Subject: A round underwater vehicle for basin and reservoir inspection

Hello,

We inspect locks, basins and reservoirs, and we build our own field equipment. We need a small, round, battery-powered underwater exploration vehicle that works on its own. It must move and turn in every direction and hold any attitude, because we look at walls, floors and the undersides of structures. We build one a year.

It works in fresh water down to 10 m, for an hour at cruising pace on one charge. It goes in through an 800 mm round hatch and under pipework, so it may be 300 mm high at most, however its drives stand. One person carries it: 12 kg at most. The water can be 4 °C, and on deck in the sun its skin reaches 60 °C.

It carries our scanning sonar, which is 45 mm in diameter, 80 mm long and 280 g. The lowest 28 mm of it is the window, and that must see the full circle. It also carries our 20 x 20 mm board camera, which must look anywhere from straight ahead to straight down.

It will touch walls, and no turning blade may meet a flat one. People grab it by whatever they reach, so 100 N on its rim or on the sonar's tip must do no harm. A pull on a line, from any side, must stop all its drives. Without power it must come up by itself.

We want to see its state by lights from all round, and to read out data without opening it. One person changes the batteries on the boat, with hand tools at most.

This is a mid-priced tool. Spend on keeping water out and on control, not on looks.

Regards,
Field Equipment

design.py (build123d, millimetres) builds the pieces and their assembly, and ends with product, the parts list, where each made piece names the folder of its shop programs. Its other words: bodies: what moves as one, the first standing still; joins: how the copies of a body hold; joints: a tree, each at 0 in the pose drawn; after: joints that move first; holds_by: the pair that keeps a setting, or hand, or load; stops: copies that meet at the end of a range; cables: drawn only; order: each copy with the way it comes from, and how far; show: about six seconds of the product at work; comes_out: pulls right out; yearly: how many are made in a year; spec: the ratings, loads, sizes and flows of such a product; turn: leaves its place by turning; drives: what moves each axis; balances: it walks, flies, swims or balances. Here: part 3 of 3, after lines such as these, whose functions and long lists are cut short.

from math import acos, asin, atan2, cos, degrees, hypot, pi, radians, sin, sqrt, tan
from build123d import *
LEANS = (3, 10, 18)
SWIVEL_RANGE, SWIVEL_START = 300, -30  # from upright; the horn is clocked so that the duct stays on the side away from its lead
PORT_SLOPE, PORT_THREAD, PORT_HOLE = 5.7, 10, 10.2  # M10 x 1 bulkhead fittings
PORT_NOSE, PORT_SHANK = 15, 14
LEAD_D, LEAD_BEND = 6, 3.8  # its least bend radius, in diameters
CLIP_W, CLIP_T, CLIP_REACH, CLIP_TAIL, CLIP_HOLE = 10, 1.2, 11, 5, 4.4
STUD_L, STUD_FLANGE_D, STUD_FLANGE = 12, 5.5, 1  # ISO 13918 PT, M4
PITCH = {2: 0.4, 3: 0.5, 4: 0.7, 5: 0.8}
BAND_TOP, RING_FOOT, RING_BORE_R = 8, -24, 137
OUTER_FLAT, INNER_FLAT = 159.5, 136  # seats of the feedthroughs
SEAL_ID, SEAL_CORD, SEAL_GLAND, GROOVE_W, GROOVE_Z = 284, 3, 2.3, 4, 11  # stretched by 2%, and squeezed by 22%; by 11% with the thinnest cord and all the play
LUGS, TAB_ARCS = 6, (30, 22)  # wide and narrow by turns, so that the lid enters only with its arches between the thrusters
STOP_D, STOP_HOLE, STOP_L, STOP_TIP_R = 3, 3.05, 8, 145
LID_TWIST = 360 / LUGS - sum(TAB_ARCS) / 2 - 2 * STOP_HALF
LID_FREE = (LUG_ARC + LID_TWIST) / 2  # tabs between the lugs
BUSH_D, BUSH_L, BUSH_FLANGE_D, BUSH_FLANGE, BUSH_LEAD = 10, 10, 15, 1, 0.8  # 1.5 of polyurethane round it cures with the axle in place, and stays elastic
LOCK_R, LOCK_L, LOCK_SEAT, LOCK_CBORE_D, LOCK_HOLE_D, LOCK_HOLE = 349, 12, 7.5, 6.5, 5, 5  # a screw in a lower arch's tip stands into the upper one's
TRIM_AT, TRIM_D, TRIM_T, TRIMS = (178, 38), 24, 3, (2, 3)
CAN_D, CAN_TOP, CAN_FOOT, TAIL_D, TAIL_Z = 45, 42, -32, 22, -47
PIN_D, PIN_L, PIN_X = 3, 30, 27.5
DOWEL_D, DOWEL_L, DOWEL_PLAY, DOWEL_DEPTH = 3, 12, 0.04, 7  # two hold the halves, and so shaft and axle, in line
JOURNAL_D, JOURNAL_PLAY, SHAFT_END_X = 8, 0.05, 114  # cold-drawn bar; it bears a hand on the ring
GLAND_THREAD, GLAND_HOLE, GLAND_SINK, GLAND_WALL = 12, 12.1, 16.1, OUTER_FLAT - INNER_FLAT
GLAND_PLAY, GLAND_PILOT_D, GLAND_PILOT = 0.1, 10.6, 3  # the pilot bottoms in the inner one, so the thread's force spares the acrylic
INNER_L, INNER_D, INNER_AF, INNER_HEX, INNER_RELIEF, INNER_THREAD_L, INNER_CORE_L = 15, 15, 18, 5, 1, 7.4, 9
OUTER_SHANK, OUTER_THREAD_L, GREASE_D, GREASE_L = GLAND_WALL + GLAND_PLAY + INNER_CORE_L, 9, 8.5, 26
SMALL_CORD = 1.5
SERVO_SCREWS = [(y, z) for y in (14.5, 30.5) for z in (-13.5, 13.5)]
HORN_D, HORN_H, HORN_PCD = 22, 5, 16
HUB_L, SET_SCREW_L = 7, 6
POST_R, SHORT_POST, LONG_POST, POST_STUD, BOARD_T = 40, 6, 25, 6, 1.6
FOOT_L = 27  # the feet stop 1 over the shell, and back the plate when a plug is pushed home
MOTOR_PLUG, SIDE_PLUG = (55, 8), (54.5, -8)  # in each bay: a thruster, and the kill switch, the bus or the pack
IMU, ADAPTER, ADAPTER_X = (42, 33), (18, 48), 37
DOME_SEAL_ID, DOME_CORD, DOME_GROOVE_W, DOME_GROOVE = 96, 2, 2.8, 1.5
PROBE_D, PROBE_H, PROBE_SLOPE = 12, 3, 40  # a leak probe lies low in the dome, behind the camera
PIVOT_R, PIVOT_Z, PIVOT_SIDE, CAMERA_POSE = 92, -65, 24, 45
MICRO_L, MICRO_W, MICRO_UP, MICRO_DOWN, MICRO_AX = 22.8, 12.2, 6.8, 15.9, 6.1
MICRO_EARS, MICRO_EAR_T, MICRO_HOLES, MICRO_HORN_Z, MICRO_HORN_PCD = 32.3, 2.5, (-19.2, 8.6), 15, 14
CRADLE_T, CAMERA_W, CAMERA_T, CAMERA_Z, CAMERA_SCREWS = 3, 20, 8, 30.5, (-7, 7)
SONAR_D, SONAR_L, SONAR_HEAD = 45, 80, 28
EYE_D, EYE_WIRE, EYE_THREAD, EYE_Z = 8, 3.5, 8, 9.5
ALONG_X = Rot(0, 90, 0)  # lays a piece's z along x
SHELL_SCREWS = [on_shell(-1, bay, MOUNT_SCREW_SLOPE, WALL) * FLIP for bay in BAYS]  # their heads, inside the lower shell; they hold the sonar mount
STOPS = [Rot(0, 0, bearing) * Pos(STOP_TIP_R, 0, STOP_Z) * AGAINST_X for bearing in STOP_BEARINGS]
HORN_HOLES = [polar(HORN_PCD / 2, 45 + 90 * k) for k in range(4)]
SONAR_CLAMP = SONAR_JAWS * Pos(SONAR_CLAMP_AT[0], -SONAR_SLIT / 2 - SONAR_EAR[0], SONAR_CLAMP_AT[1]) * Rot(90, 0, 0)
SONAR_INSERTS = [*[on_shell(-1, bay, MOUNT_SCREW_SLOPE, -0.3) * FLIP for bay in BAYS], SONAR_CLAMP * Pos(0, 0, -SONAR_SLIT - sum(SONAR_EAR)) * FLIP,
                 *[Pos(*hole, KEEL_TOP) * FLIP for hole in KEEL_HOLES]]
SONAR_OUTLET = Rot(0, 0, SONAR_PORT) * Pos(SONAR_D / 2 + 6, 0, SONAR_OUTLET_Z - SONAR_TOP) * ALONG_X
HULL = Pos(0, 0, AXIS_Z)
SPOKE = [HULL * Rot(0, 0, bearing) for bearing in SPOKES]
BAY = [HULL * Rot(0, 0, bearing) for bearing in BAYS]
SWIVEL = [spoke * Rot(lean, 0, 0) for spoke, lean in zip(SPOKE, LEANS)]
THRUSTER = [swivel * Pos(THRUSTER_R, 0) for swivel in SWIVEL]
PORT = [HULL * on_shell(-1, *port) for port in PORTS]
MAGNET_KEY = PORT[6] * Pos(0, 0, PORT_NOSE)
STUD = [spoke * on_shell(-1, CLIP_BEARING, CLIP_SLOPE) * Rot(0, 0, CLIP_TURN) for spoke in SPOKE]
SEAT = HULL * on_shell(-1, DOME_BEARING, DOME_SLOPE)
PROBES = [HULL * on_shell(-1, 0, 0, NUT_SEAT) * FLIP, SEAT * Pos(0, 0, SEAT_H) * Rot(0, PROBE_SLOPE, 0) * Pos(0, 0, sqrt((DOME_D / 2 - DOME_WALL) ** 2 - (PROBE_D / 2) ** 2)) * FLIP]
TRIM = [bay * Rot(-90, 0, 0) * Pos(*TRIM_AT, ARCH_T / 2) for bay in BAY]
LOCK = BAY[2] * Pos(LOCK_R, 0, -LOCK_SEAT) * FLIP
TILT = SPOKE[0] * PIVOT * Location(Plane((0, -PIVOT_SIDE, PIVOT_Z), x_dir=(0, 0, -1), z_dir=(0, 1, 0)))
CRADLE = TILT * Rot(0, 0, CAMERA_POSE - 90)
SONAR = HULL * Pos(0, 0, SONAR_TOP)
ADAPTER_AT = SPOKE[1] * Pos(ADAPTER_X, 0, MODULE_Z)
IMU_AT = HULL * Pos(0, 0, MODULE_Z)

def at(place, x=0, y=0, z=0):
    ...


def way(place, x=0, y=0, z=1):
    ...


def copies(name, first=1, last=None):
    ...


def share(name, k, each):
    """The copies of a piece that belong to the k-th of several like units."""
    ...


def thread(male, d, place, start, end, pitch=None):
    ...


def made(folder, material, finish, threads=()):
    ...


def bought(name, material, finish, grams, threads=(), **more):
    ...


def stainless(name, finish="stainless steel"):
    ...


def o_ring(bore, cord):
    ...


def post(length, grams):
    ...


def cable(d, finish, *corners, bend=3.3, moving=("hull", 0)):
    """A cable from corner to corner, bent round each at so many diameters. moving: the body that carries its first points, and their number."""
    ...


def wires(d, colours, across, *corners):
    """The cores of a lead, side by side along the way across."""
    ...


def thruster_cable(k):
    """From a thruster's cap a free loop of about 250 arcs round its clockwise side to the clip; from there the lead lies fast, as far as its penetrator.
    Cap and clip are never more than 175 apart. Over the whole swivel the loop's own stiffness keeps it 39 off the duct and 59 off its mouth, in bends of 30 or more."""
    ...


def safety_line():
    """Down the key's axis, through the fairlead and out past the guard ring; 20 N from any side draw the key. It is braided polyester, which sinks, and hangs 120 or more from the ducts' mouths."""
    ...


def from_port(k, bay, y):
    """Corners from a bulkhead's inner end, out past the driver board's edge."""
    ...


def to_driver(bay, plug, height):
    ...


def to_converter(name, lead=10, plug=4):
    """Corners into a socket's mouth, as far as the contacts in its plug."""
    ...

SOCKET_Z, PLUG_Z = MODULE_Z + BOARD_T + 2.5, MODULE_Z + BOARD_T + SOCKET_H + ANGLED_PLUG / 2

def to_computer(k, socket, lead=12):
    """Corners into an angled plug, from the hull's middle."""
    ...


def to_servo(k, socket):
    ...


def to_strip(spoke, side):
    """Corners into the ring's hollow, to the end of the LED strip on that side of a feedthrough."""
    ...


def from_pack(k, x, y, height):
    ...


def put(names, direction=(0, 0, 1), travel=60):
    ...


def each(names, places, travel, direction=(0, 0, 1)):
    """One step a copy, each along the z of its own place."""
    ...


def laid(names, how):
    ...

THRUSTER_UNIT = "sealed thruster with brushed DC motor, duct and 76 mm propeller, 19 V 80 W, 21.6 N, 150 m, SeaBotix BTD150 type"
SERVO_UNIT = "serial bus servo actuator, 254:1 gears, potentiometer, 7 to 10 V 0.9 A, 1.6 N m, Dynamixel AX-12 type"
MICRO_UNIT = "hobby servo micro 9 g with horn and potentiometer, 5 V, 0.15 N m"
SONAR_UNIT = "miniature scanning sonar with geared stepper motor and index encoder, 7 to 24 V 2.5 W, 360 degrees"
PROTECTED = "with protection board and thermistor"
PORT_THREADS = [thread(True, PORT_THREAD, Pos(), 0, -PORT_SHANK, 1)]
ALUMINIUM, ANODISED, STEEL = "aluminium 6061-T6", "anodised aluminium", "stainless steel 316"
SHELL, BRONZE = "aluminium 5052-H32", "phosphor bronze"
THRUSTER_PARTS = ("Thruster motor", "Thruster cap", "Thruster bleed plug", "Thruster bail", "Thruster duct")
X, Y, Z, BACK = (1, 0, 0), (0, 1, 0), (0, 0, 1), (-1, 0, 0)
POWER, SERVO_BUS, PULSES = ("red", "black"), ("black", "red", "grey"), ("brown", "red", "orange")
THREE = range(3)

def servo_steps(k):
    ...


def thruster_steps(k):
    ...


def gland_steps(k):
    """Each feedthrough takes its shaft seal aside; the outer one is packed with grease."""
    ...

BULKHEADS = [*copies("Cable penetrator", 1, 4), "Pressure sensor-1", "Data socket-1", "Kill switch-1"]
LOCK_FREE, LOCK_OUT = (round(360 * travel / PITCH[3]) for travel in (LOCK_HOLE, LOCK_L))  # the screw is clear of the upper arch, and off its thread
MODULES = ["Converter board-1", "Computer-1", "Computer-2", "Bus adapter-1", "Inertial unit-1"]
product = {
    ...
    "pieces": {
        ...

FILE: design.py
        "Lower arch": made("lower_arch", ALUMINIUM, ANODISED),
        "Guard ring": made("guard_ring", STEEL, "stainless steel"),
        "Ring socket": made("ring_socket", STEEL, "stainless steel"),
        "Ring boss": made("ring_boss", STEEL, "stainless steel"),
        "Keel ring": made("keel_ring", STEEL, "stainless steel"),
        "Trim weight": made("trim_weight", STEEL, "stainless steel"),
        "Red float": made("red_float", "foam", "#d8301a plastic"),  # rigid closed-cell foam, coloured through
        "White float": made("white_float", "foam", "white plastic"),
        "Clamp half": made("clamp_half", ALUMINIUM, ANODISED),
        "Swivel shaft": made("swivel_shaft", STEEL, "stainless steel"),
        "Stub axle": made("stub_axle", STEEL, "stainless steel"),
        "Outer feedthrough": made("outer_feedthrough", BRONZE, "nickel", [thread(True, GLAND_THREAD, Pos(), OUTER_THREAD_L - OUTER_SHANK, GLAND_PILOT - OUTER_SHANK, 1)]),
        "Inner feedthrough": made("inner_feedthrough", BRONZE, "nickel", [thread(False, GLAND_THREAD, Pos(), INNER_RELIEF, INNER_THREAD_L, 1)]),
        "Horn plate": made("horn_plate", ALUMINIUM, "aluminium"),
        "Coupling disc": made("coupling_disc", "acetal (POM)", "black plastic"),
        "Coupling hub": made("coupling_hub", ALUMINIUM, "aluminium"),
        "Servo mount": made("servo_mount", ALUMINIUM, "aluminium"),
        "Servo plate": made("servo_plate", "phenolic laminate", "black plastic"),
        "Deck": made("deck", "PA12", "black plastic"),
        "Battery tray": made("battery_tray", "PA12", "light grey plastic"),
        "Camera bracket": made("camera_bracket", "PA12", "black plastic"),
        "Camera cradle": made("camera_cradle", "PA12", "black plastic"),
        "Sonar mount": made("sonar_mount", "PA12", "black plastic"),
        "Driver board": made("driver_board", "FR4", "green"),
        "Converter board": made("converter_board", "FR4", "green"),
        # A thruster weighs 350 g in water and displaces 240 g
        "Thruster motor": bought(THRUSTER_UNIT, "anodised aluminium", "#77756e paint", 450),
        "Thruster cap": bought(THRUSTER_UNIT, "polyurethane", "black plastic", 55),
        "Thruster bleed plug": bought(THRUSTER_UNIT, STEEL, "stainless steel", 0.5),
        "Thruster bail": bought(THRUSTER_UNIT, STEEL, "stainless steel", 7),
        "Thruster duct": bought(THRUSTER_UNIT, "ASA", "black plastic", 62),
        "Propeller": bought(THRUSTER_UNIT, "PC", "#5aa02c plastic", 15),
        "Swivel servo": bought(SERVO_UNIT, "PA6-GF30", "black plastic", 52, [thread(False, 2, Pos(0, y, z) * ALONG_X, 0, -5) for y, z in SERVO_SCREWS]),
        "Swivel servo horn": bought(SERVO_UNIT, "PA6-GF30", "dark grey plastic", 3, [thread(False, 2, Pos(*hole), HORN_H, 0.3) for hole in HORN_HOLES]),
        "Camera servo": bought(MICRO_UNIT, "PA6-GF30", "blue plastic", 8),
        "Camera servo horn": bought(MICRO_UNIT, "acetal (POM)", "white plastic", 1, [thread(False, 2, Pos(0, side * MICRO_HORN_PCD / 2), MICRO_HORN_Z, MICRO_UP + 4.5) for side in (-1, 1)]),
        "Camera": bought("USB board camera 20 x 20 with M12 lens, 5 V 0.8 W", "ABS", "black plastic", 10, [thread(False, 2, Pos(0, 0, z) * ALONG_X, -CAMERA_T, 4 - CAMERA_T) for z in CAMERA_SCREWS]),
        "Camera dome": bought("optical acrylic dome window 100 mm with drilled flange", "acrylic", "clear", 76),
        "Sonar": bought(SONAR_UNIT, "anodised aluminium", "black paint", 220),
        "Sonar boot": bought(SONAR_UNIT, "polyurethane", "red plastic", 30),
        "Sonar transducer": bought(SONAR_UNIT, "ceramic", "brass", 30),
        "Computer": bought("ARM computer module with WLAN and Ethernet on its carrier board, 5 V 2.5 W, 1.8 V logic, Gumstix Overo type", "FR4", "green", 30),
        "Inertial unit": bought("inertial attitude and heading sensor board, 512 Hz, USB, 5 V 0.5 W", "FR4", "blue plastic", 12),
        "Bus adapter": bought("USB to servo bus adapter with power inlet and 5 A fuse", "FR4", "red plastic", 10),
        "Electronics battery": bought(f"lithium polymer battery pack 7.4 V 5 Ah, {PROTECTED}", "lithium polymer", "blue plastic", 250),
        "Servo battery": bought(f"lithium polymer battery pack 7.4 V 5 Ah, {PROTECTED}", "lithium polymer", "blue plastic", 250),
        "Thruster battery": bought(f"lithium polymer battery pack 11.1 V 4.5 Ah, {PROTECTED}", "lithium polymer", "blue plastic", 340),
        "Short strap": bought("hook-and-loop strap 20 x 200", "fabric", "black fabric", 3, flexible=True),
        "Long strap": bought("hook-and-loop strap 20 x 250", "fabric", "black fabric", 4, flexible=True),
        "LED strip": bought("RGB LED strip, 7 addressable LEDs, 5 V 1 W", "polyimide", "#d9e04a plastic", 4, flexible=True),
        "Cable penetrator": bought("potted cable penetrator M10 x 1", "anodised aluminium", "black anodised aluminium", 8, PORT_THREADS),
        "Pressure sensor": bought("bulkhead pressure and temperature sensor M10 x 1, 5 bar absolute, I2C, 5 V", STEEL, "stainless steel", 24, PORT_THREADS),
        "Data socket": bought("wet-mate bulkhead socket M10 x 1 for an Ethernet tether, four contacts, with sealing cap", STEEL, "black rubber", 22, PORT_THREADS),
        "Kill switch": bought("bulkhead reed switch M10 x 1, normally open, 0.5 A", STEEL, "stainless steel", 16, PORT_THREADS),
        "Magnet key": bought("snap-on magnet key for a reed switch, with eye, 10 N to pull off", "TPU", "red plastic", 5),
        "Relief valve": bought("pressure relief valve M5, opens at 35 mbar, tight against 10 bar from outside", STEEL, "blackened steel", 2, [thread(True, 5, Pos(), 0, -10)]),
        "Axle bush": bought(f"flanged plain bush {JOURNAL_D} x {BUSH_D} x {BUSH_L}, flange {BUSH_FLANGE_D}, plastic", "filled pa6 with solid lubricant", "dark grey plastic", 0.55),
        "Leak probe": bought("self-adhesive leak sensor pad", "FR4", "blue plastic", 1),
        "Red float tie": bought("cable tie 2.5 x 200, UV-stabilised nylon, 80 N", "PA6", "#3f9fd8 plastic", 0.5, flexible=True),
        "White float tie": bought("cable tie 2.5 x 200, UV-stabilised nylon, 80 N", "PA6", "#3f9fd8 plastic", 0.5, flexible=True),
        "Lead clip": bought(f"nylon P-clip {LEAD_D} mm, {CLIP_W} wide, M4, black", "PA6", "black plastic", 0.65, flexible=True),
        "Clip stud": bought(f"weld stud M4 x {STUD_L}, ISO 13918 PT, aluminium AlMg3", SHELL, "aluminium", 0.4, [thread(True, 4, Pos(), 2, STUD_L)]),
        "Clip washer": stainless("ISO7089 M4"),
        "Clip nut": stainless("ISO10511 M4"),
        "Fairlead": bought(f"eye bolt M4, closed and polished eye of {EYE_D}, stainless", STEEL, "stainless steel", 3.7, [thread(True, 4, Pos(), 0, -EYE_THREAD)]),
        "Fairlead nut": stainless("ISO4035 M4"),
        "Main O-ring": o_ring(SEAL_ID, SEAL_CORD),  # 60 Shore A; it is drawn stretched onto its groove
        "Dome O-ring": o_ring(DOME_SEAL_ID, DOME_CORD),
        "Shaft O-ring": o_ring(JOURNAL_D, SMALL_CORD),
        "Feedthrough O-ring": o_ring(GLAND_THREAD, SMALL_CORD),
        "Port O-ring": o_ring(PORT_THREAD, SMALL_CORD),
        "Vent O-ring": o_ring(5, SMALL_CORD),
        "Stop pin": stainless(f"ISO2338 {STOP_D}x{STOP_L}"),
        "Clamp dowel": stainless(f"ISO2338 {DOWEL_D}x{DOWEL_L}"),
        "Cross pin": bought(f"slotted spring pin ISO 8752 {PIN_D} x {PIN_L}, stainless, heavy duty", "stainless spring steel 301", "stainless steel", 1, flexible=True),
        "Vent nut": stainless("ISO4035 M12x1"),
        "Port nut": stainless("ISO4035 M10x1"),

        "Mount nut": bought("broaching nut M3 for laminate sheet, shank 4.2 x 1.5", "stainless steel 303", "stainless steel", 0.3, [thread(False, 3, Pos(), 1.5, -1.5)]),
        # The O-ring lies in a groove of the head, and is not drawn
        "Shell screw": bought("self-sealing countersunk socket screw M3 x 8, with an NBR O-ring under its head", STEEL, "stainless steel", 0.6, [thread(True, 3, Pos(), -1.86, -8)]),
        "Lock screw": stainless(f"ISO4762 M3x{LOCK_L}"),
        "Trim screw": stainless("ISO4762 M5x16"),
        "Keel screw": stainless("ISO10642 M3x12"),
        "Ring screw": stainless("ISO4762 M4x10"),  # with thread lock
        "Clamp screw": stainless("ISO4762 M4x20"),  # with thread lock
        "Shaft screw": stainless("ISO4762 M4x10"),  # with thread lock
        "Horn screw": stainless("ISO4762 M2x6"),
        "Servo screw": stainless("ISO4762 M2x10"),
        "Hub set screw": stainless(f"ISO4026 M4x{SET_SCREW_L}"),  # with thread lock
        "Mount screw": stainless("ISO4762 M3x40"),
        "Plate screw": stainless("ISO4762 M3x8"),
        "Deck screw": stainless("ISO4762 M3x8"),
        "Board screw": stainless("TAPPING 3x8"),
        "Dome screw": stainless("ISO4762 M3x18"),
        "Sonar clamp screw": stainless("ISO4762 M3x10"),
        "Camera screw": stainless("ISO4762 M2x6"),
        "Bracket screw": stainless("TAPPING 2.9x9.5"),
        "Ear screw": stainless("TAPPING 2.2x6.5"),
        "Insert": {"bought": "INSERT M3x6"},
        "Short standoff": post(SHORT_POST, 1.3),
        "Long standoff": post(LONG_POST, 5.5),
        "Foot standoff": bought(f"aluminium hexagon spacer M3, {FOOT_L} long, tapped at both ends", "aluminium", "aluminium", 1.7, [thread(False, 3, Pos(), 0, -POST_STUD)]),
    },
    "bodies": {
        "hull": ["Lower shell-1", "Bayonet ring-1"],
        "lid": ["Upper shell-1", "Lid ring-1", "Vent port-1", "Vent nut-1", "Vent O-ring-1", "Relief valve-1", *copies("Upper arch", 1, 3)],
        "lock": ["Lock screw-1"],
        **{f"thruster {k + 1}": [*[f"{name}-{k + 1}" for name in (*THRUSTER_PARTS, "Swivel servo horn", "Horn plate", "Coupling disc", "Coupling hub", "Hub set screw", "Swivel shaft", "Shaft screw", "Stub axle")],
                                 *share("Horn screw", k, 4), *share("Clamp half", k, 2), *share("Clamp dowel", k, 2), *share("Clamp screw", k, 4), *share("Cross pin", k, 2)] for k in THREE},
        **{f"propeller {k + 1}": [f"Propeller-{k + 1}"] for k in THREE},
        "camera": ["Camera servo horn-1", "Camera cradle-1", "Camera-1", *copies("Camera screw", 1, 4)],
        "sonar head": ["Sonar transducer-1"],
    },
    "joins": [
        # Polyurethane adhesive sealant, on primer: the rings in their shells, stop pins, feedthroughs, bushes, strips, and all that is bedded on a shell; the probes bring their own tape
        *[[name, "Lower shell-1", "glue"] for name in ("Bayonet ring-1", "Dome seat-1", "Sonar mount-1", "Leak probe-1", *copies("Battery tray", 1, 3))],
        *[[name, "Upper shell-1", "glue"] for name in ("Lid ring-1", "Vent port-1")],
        *[[name, "Bayonet ring-1", "glue"] for name in (*copies("Stop pin", 1, LUGS), *copies("Outer feedthrough", 1, 3), *copies("LED strip", 1, 3))],
        ["Leak probe-2", "Camera dome-1", "glue"],
        *[[f"Axle bush-{k + 1}", f"Ring socket-{k + 1}", "glue"] for k in THREE],
        # TIG with 5356 rod, a fillet of 2 all round each foot, in a jig that holds the shell's rim and the arches' tips; no hole goes through the hull for them
        *[[name, f"{half} shell-1", "weld"] for half in ("Upper", "Lower") for name in copies(f"{half} arch", 1, 3)],
        *[[name, "Lower shell-1", "weld"] for name in copies("Clip stud", 1, 3)],  # by capacitor discharge
        # TIG, all round: first the ring's own butt seam, which is dressed flush, last a boss, whose hole vents it. The ring's air is lift, so it is tried for leaks in hot water
        *[[name, "Guard ring-1", "weld"] for name in (*copies("Ring socket", 1, 3), *copies("Ring boss", 1, 3))],
        *[[name, "Servo plate-1", "press"] for name in copies("Mount nut", 1, 6)],  # their knurl cuts into the laminate, and the screws draw their collars against it
        *[[f"Clamp dowel-{k}", f"Clamp half-{k}", "press"] for k in range(1, 7)],
        *[[f"Swivel shaft-{k + 1}", f"Clamp half-{2 * k + 1}", "press"] for k in THREE],
        *[[f"Cross pin-{k}", f"Clamp half-{k}", "press"] for k in range(1, 7)],
        *[[pin, f"{shaft}-{k + 1}", "press"] for k in THREE for pin, shaft in zip(share("Cross pin", k, 2), ("Swivel shaft", "Stub axle"))],
        *[[half, f"Thruster motor-{k + 1}", "clamp"] for k in THREE for half in share("Clamp half", k, 2)],
        *[[name, "Sonar mount-1", "press"] for name in copies("Insert", 1, 7)],  # knurled, and melted in
        ["Sonar mount-1", "Sonar-1", "clamp"],
        ["Magnet key-1", "Kill switch-1", "snap"],
        *[[f"{colour} float tie-{k + 1}", f"{held}-{k + 1}", "tie"] for k in THREE for colour in ("Red", "White") for held in (f"{colour} float", "Lower arch")],
        # The straps close by hook and loop
        *[[strap, held, "tie"] for k, (strap, pack) in enumerate((("Short strap-1", "Electronics battery-1"), ("Short strap-2", "Servo battery-1"), ("Long strap-1", "Thruster battery-1")))
          for held in (pack, f"Battery tray-{k + 1}")],
    ],
    "joints": [
        *[{"name": f"swivel {k + 1}", "type": "hinge", "on": "hull", "moves": f"thruster {k + 1}", "at": at(SPOKE[k], OUTER_FLAT), "axis": way(SPOKE[k], *X),
           "range": [SWIVEL_START - LEANS[k], SWIVEL_START + SWIVEL_RANGE - LEANS[k]]} for k in THREE],
        *[{"name": f"propeller {k + 1}", "type": "hinge", "on": f"thruster {k + 1}", "moves": f"propeller {k + 1}", "at": at(THRUSTER[k], z=TAIL_Z), "axis": way(THRUSTER[k])} for k in THREE],
        {"name": "camera tilt", "type": "hinge", "on": "hull", "moves": "camera", "at": at(TILT, z=MICRO_UP), "axis": way(TILT), "range": [-CAMERA_POSE, 90 - CAMERA_POSE]},
        {"name": "sonar scan", "type": "hinge", "on": "hull", "moves": "sonar head", "at": at(SONAR, z=SONAR_HEAD - SONAR_L), "axis": [0, 0, 1]},
        {"name": "lock", "type": "screw", "on": "hull", "moves": "lock", "at": at(LOCK), "axis": way(LOCK), "pitch": PITCH[3], "range": [0, LOCK_OUT], "comes_out": True},
        {"name": "lid", "type": "hinge", "on": "hull", "moves": "lid", "at": at(HULL, z=BAND_TOP), "axis": [0, 0, 1], "range": [0, round(LID_TWIST, 1)],
         "after": {"lock": LOCK_FREE}, "holds_by": ["Main O-ring-1", "Lid ring-1"]},
    ],
    "stops": [{"joint": "lid", "at": angle, "between": ["Lid ring-1", "Stop pin-1"]} for angle in (0, round(LID_TWIST, 1))],
    "drives": [
        # What the servo gives on its 7.4 V pack; at 10 V it holds 1.6 N m and makes 300 degrees a second
        *[{"joint": f"swivel {k + 1}", "by": [f"Swivel servo-{k + 1}", f"Swivel servo horn-{k + 1}"], "rated": 0.4, "peak": 1.2, "speed": 230} for k in THREE],
        # On its 11.1 V pack the thruster makes about 2100 rpm and 7.5 N; its 21.6 N need 19 V
        *[{"joint": f"propeller {k + 1}", "by": [f"Thruster motor-{k + 1}", f"Propeller-{k + 1}"], "rated": 0.13, "peak": 0.2, "speed": 12600} for k in THREE],
        {"joint": "camera tilt", "by": ["Camera servo-1", "Camera servo horn-1"], "rated": 0.05, "peak": 0.15, "speed": 500},
        {"joint": "sonar scan", "by": ["Sonar-1", "Sonar transducer-1"], "rated": 0.02, "peak": 0.03, "speed": 90},
    ],
    "balances": True,
    # Rails, all:
    #   The magnet key is main switch and stop. It holds the reed switch shut, which feeds the driver board's controller; pulling it cuts all three packs, and so all eight drives.
    #     The reed is fed from the thruster pack and from the electronics pack, each through a 0.5 A fuse and a diode: computers, tether and lights outlive the thruster pack and its fuse.
    #   11.1 V, 20 A fuse: thruster pack, driver board, relay, three H-bridges, up to 5 A to each thruster through its penetrator.
    #     The reed charges the bridges' capacitors through 47 ohms before the relay closes. It also feeds their enables, so they stop even if the relay sticks.
    #   7.4 V, 5 A fuse: servo pack, switch on the converter board, bus adapter, then the three swivel servos in a chain, 0.9 A each; their potentiometers answer on the same bus.
    #   7.4 V, 4 A fuse: electronics pack, switch on the converter board. It passes 0.35 A to the sonar by way of the vision computer, and makes three rails:
    #     5 V, 2 A: both computers, and by USB the camera, the inertial unit and the bus adapter.
    #     5 V, 1 A: pressure sensor, leak probes and LED strips.   5 V, 1 A: camera servo.
    #   The control computer reaches driver board and pressure sensor by I2C; the leak input and the pulses for LEDs and camera servo share its lead.
    #     Its lines are 1.8 V; on the converter board a PCA9306 shifts the bus to 5 V and two 74LVC1T45 the pulses, and the leak input is pulled up to 1.8 V.
    #   Each signal lead of that board has its own number of ways, with ground on pin 1 and 5 V, if any, on pin 2. Only lights and camera servo are alike, pin for pin, so a swap harms neither.
    #   The key's line to the two switches and the reed's second feed share the driver board's lead. In the water the operator reaches the vision computer by a tether on the data socket; WLAN serves on the bench.
    "cables": [
        *[thruster_cable(k) for k in THREE],
        *[cable(3, "black rubber", *from_port(k, k, -12), at(BAY[k], 66, -12, 26), *to_driver(k, MOTOR_PLUG, 26)) for k in THREE],
        *wires(3, POWER, way(BAY[2], *Y), *from_pack(2, 90, -34, 26), *to_driver(2, SIDE_PLUG, 26)),
        *wires(2, POWER, way(SPOKE[0], *X), *from_pack(0, 91.5, 36, SOCKET_Z), to_converter("pack", plug=11)[1]),
        *wires(2, POWER, way(SPOKE[0], *X), *from_pack(1, 87, -28.5, SOCKET_Z), to_converter("servo pack", plug=11)[1]),
        *wires(2, POWER, way(SPOKE[0], *X), *to_converter("servos", 14, 11)[::-1], at(SPOKE[0], 50, 76, 35), at(SPOKE[1], 33, -42, 30), at(SPOKE[1], 33, -14.5, 30)),
        *wires(1.2, SERVO_BUS, way(SPOKE[1], *Y), at(ADAPTER_AT, -4, 10, BOARD_T + 7), at(SPOKE[1], 33, 10, 41), at(SPOKE[1], 49.7, 6, 41), *to_servo(1, 0)),
        *[wire for a, b, socket in ((1, 0, 1), (0, 2, 0))
          for wire in wires(1.2, SERVO_BUS, Z, *to_servo(a, socket)[::-1], at(SPOKE[a], 37, 4, 12), at(SPOKE[b], 37, 14, 12), *to_servo(b, 1))],
        cable(2, "yellow plastic", *from_port(6, 0, -16), at(BAY[0], 66, -16, 8), *to_driver(0, SIDE_PLUG, 8)),
        cable(2, "grey plastic", *to_driver(1, SIDE_PLUG, 8)[::-1], at(SPOKE[0], 44, 58, 8), *to_converter("driver", 18)),
        cable(2, "grey plastic", *from_port(4, 1, 20), at(BAY[1], 66, 20, 22), *to_converter("pressure", 22)),
        cable(1.5, "blue plastic", at(PROBES[1], z=PROBE_H), at(SEAT, 22, 0, 30), at(SEAT, 35, 0, -13), at(PROBES[0], 0, -3, 12), at(PROBES[0], 0, -3, PROBE_H)),
        cable(1.5, "blue plastic", at(PROBES[0], z=PROBE_H), at(HULL, z=-36), at(BAY[0], 48, 14, -29), at(BAY[0], 67, 13, -24), *to_converter("leak", 14)),
        cable(2, "grey plastic", *to_converter("control", 8)[::-1], at(SPOKE[0], 16, 36, PLUG_Z), *to_computer(0, 0, 18)),
        cable(2, "red plastic", *to_converter("vision", 8)[::-1], at(SPOKE[0], 12, -30, PLUG_Z), *to_computer(1, 2, 18)),
        *wires(1, PULSES, way(SPOKE[0], *Y), *to_converter("lights", 18)[::-1], at(SPOKE[0], 120, 24, 14), *to_strip(SPOKE[0], 1)),
        *[wire for spoke in SPOKE[1:] for wire in wires(1, PULSES, Z, *to_strip(spoke, -1)[::-1], at(spoke, 124, -12, 14), at(spoke, 124, 12, 14), *to_strip(spoke, 1))],
        *wires(1, PULSES, way(SPOKE[0], *X), at(TILT, MICRO_AX - MICRO_L, 0, -11), at(SPOKE[0], 72, -35, -6), at(SPOKE[0], 110, -32, 8), at(SPOKE[0], 110, -30, SOCKET_Z), *to_converter("tilt", 14)),
        cable(2, "black plastic", at(CRADLE, -4, 0, CAMERA_Z + CAMERA_W / 2), at(CRADLE, -4, 0, CAMERA_Z + 23), at(SPOKE[0], 86, 28, -28), at(SPOKE[0], 62, -30, -26),
              at(BAY[0], 68, 3, -20), at(BAY[0], 68, 3, PLUG_Z), *to_computer(1, 3, 16), moving=("camera", 1)),
        cable(4, "black rubber", at(SONAR * SONAR_OUTLET), at(PORT[3], z=PORT_NOSE + 52), at(PORT[3], z=PORT_NOSE)),
        cable(2, "black plastic", *from_port(3, 2, 20), at(BAY[2], 66, 20, PLUG_Z), *to_computer(1, 0)),
        cable(2, "green plastic", *from_port(5, 0, -20), at(BAY[0], 66, -20, PLUG_Z), *to_computer(1, 4, 10)),
        cable(2, "black plastic", at(IMU_AT, 0, -IMU[1] / 2, 3.6), at(IMU_AT, 0, -27, 3.6), at(SPOKE[1], 28, 23, PLUG_Z), *to_computer(0, 3, 14)),
        cable(2, "black plastic", at(SPOKE[1], ADAPTER_X + 5, -4, PLUG_Z), *to_computer(0, 1, 15.5)),
        cable(2, "grey plastic", *to_computer(0, 4, 24)[::-1], *to_computer(1, 1, 24)),
        safety_line(),
    ],
    "order": [
        {"put": ["Lower shell-1"]},
        *each(copies("Lower arch", 1, 3), BAY, 40, (1, 0, -1)), *each(copies("Clip stud", 1, 3), STUD, 15),
        put("Dome seat-1", way(SEAT), 30),
        {"group": "sonar mount", "steps": [{"put": ["Sonar mount-1"]}, *each(copies("Insert", 1, 7), SONAR_INSERTS, 12)]},
        put("@sonar mount", (0, 0, -1), 30),
        *each(copies("Shell screw", 1, 3), SHELL_SCREWS, 15),
        *each(copies("Port O-ring", 1, 7), PORT, 10), *each(BULKHEADS, PORT, 25), *each(copies("Port nut", 1, 7), PORT, 20, (0, 0, -1)),
        put(["Leak probe-1", *copies("Battery tray", 1, 3)], travel=50),
        {"group": "bayonet", "steps": [
            {"put": ["Bayonet ring-1"]}, *each(copies("Stop pin", 1, LUGS), STOPS, 15, (0, 0, -1)), put(copies("LED strip", 1, 3), (0, 0, -1), 30),
            *[step for k in THREE for step in gland_steps(k)]]},
        put("@bayonet", travel=40),
        {"group": "servo plate", "steps": [
            {"put": ["Servo plate-1"]}, put(copies("Mount nut", 1, 6), (0, 0, -1), 10),
            *[step for k in THREE for step in (servo_steps(k), put(f"@servo {k + 1}", travel=20), put(share("Mount screw", k, 2), travel=50))],
            put(copies("Short standoff", 1, 3), travel=10), put(copies("Foot standoff", 1, 3), (0, 0, -1), 10),
            {"group": "tilt unit", "steps": [
                {"put": ["Camera bracket-1"]}, put(["Camera servo-1", "Camera servo horn-1"], way(TILT), 25), put(copies("Ear screw", 1, 2), way(TILT), 20),
                put("Camera cradle-1", way(TILT), 15), put(copies("Camera screw", 1, 2), way(TILT), 30), put("Camera-1", way(CRADLE, *X), 25),
                put(copies("Camera screw", 3, 4), way(CRADLE, *BACK), 12)]},
            put("@tilt unit", (0, 0, -1), 20), put(copies("Bracket screw", 1, 2), travel=40)]},
        put("@servo plate", travel=110),
        put(copies("Plate screw", 1, 6), travel=50), *each(copies("Coupling hub", 1, 3), SWIVEL, 50),
        *[step for k in THREE for step in (thruster_steps(k), put(f"@thruster {k + 1}", way(SPOKE[k], *X), 80), put(f"Hub set screw-{k + 1}", way(SWIVEL[k]), 30))],
        *[step for names in (copies("Clip washer", 1, 3), copies("Lead clip", 1, 3), copies("Clip washer", 4, 6), copies("Clip nut", 1, 3)) for step in each(names, STUD, 15)],
        {"group": "guard", "steps": [
            {"put": ["Guard ring-1"]}, *each(copies("Ring socket", 1, 3), SPOKE, 30, BACK), put(copies("Ring boss", 1, 3), (0, 0, -1), 20),
            *each(copies("Axle bush", 1, 3), SPOKE, 20, BACK)]},
        put("@guard", travel=100),
        *each(copies("Stub axle", 1, 3), SPOKE, 80, X), *each(copies("Cross pin", 1, 6)[1::2], SWIVEL, 85),
        put(copies("Ring screw", 1, 3), (0, 0, -1), 20),
        put("Driver board-1", travel=50), put(copies("Long standoff", 1, 3), travel=20),
        {"group": "deck", "steps": [{"put": ["Deck-1"]}, put(MODULES, travel=10), put(copies("Board screw", 1, 16), travel=15)]},
        put("@deck", travel=30), put(copies("Deck screw", 1, 3), travel=25),
        put(["Electronics battery-1", "Servo battery-1", "Thruster battery-1"], travel=70), laid(["Short strap-1", "Short strap-2", "Long strap-1"], "tied"),
        {"group": "dome", "steps": [{"put": ["Camera dome-1"]}, put("Leak probe-2", way(SEAT, 0, 0, -1), 50)]},
        put("Dome O-ring-1", way(SEAT), 50), put("@dome", way(SEAT), 50), put("Dome ring-1", way(SEAT), 50), put(copies("Dome screw", 1, 6), way(SEAT), 25),
        put(["Sonar-1", "Sonar boot-1", "Sonar transducer-1"], (0, 0, -1), 40), put("Sonar clamp screw-1", way(SONAR_CLAMP), 15),
        {"group": "keel", "steps": [{"put": ["Fairlead-1"]}, put("Fairlead nut-1", (0, 0, -1), 10), put("Keel ring-1", (0, 0, -1), 10)]},
        put("@keel", (0, 0, -1), 65), put(copies("Keel screw", 1, 3), (0, 0, -1), 15),
        put(copies("Red float", 1, 3), travel=60), put(copies("White float", 1, 3), (0, 0, -1), 40),
        laid([*copies("Red float tie", 1, 3), *copies("White float tie", 1, 3)], "tied"),
        put("Main O-ring-1", travel=40),
        {"group": "lid", "steps": [
            {"put": ["Upper shell-1"]}, *each(copies("Upper arch", 1, 3), BAY, 40, (1, 0, 1)), put("Vent port-1", travel=20), put("Vent nut-1", (0, 0, -1), 20), put("Lid ring-1", (0, 0, -1), 30)]},
        {**put("@lid", travel=70), "turn": {"at": at(HULL), "axis": [0, 0, 1], "angle": LID_FREE}},
        put("Lock screw-1", (0, 0, -1), 20), put("Vent O-ring-1", travel=10), put("Relief valve-1", travel=15),
        *each(copies("Trim weight", 1, sum(TRIMS)), [place for place, count in zip(TRIM, TRIMS) for _ in range(count)], 15), *each(copies("Trim screw", 1, len(TRIMS)), TRIM, 25),
        put("Magnet key-1", way(MAGNET_KEY), 15),
    ],
    "show": [
        {"move": {**{f"propeller {k + 1}": 1080 for k in THREE}, **{f"swivel {k + 1}": -LEANS[k] for k in THREE}, "sonar scan": 180, "camera tilt": 90 - CAMERA_POSE}, "seconds": 1.2},
        {"move": {**{f"propeller {k + 1}": 2160 for k in THREE}, **{f"swivel {k + 1}": 90 - LEANS[k] for k in THREE}, "sonar scan": 360}, "seconds": 1.4},
        {"move": {"propeller 1": 1440, "propeller 2": 1440, "propeller 3": 3600, **{f"swivel {k + 1}": 120 - LEANS[k] for k in THREE}, "sonar scan": 540, "camera tilt": -CAMERA_POSE}, "seconds": 1.6},
        {"light": True, "seconds": 0.5},
        {"move": {"propeller 1": 2880, "propeller 2": 2880, "propeller 3": 5040, **{f"swivel {k + 1}": 0 for k in THREE}, "sonar scan": 720, "camera tilt": 0}, "seconds": 1.5},
    ],
    # By calculation it has, with its cables, about 1.1% of lift in fresh water, and hangs level, 3 under its centre of buoyancy; the discs on the lower arches trim it.
    # That 0.3 N m rights it at rest, and is small so that the thrusters can hold any attitude. Under way the controller holds it by the inertial unit.
    # 100 W is the draw at full thrust, which the thruster pack's 50 Wh give for half an hour; the hour holds for cruising, with 45 W on the thrusters.
    "spec": {"size": [700, 700, None], "grams": 9000, "depth_m": 10, "ip": 68, "volts": 11.1, "watts": 100, "run_hours": 1, "use": "outdoor, wet"},
}
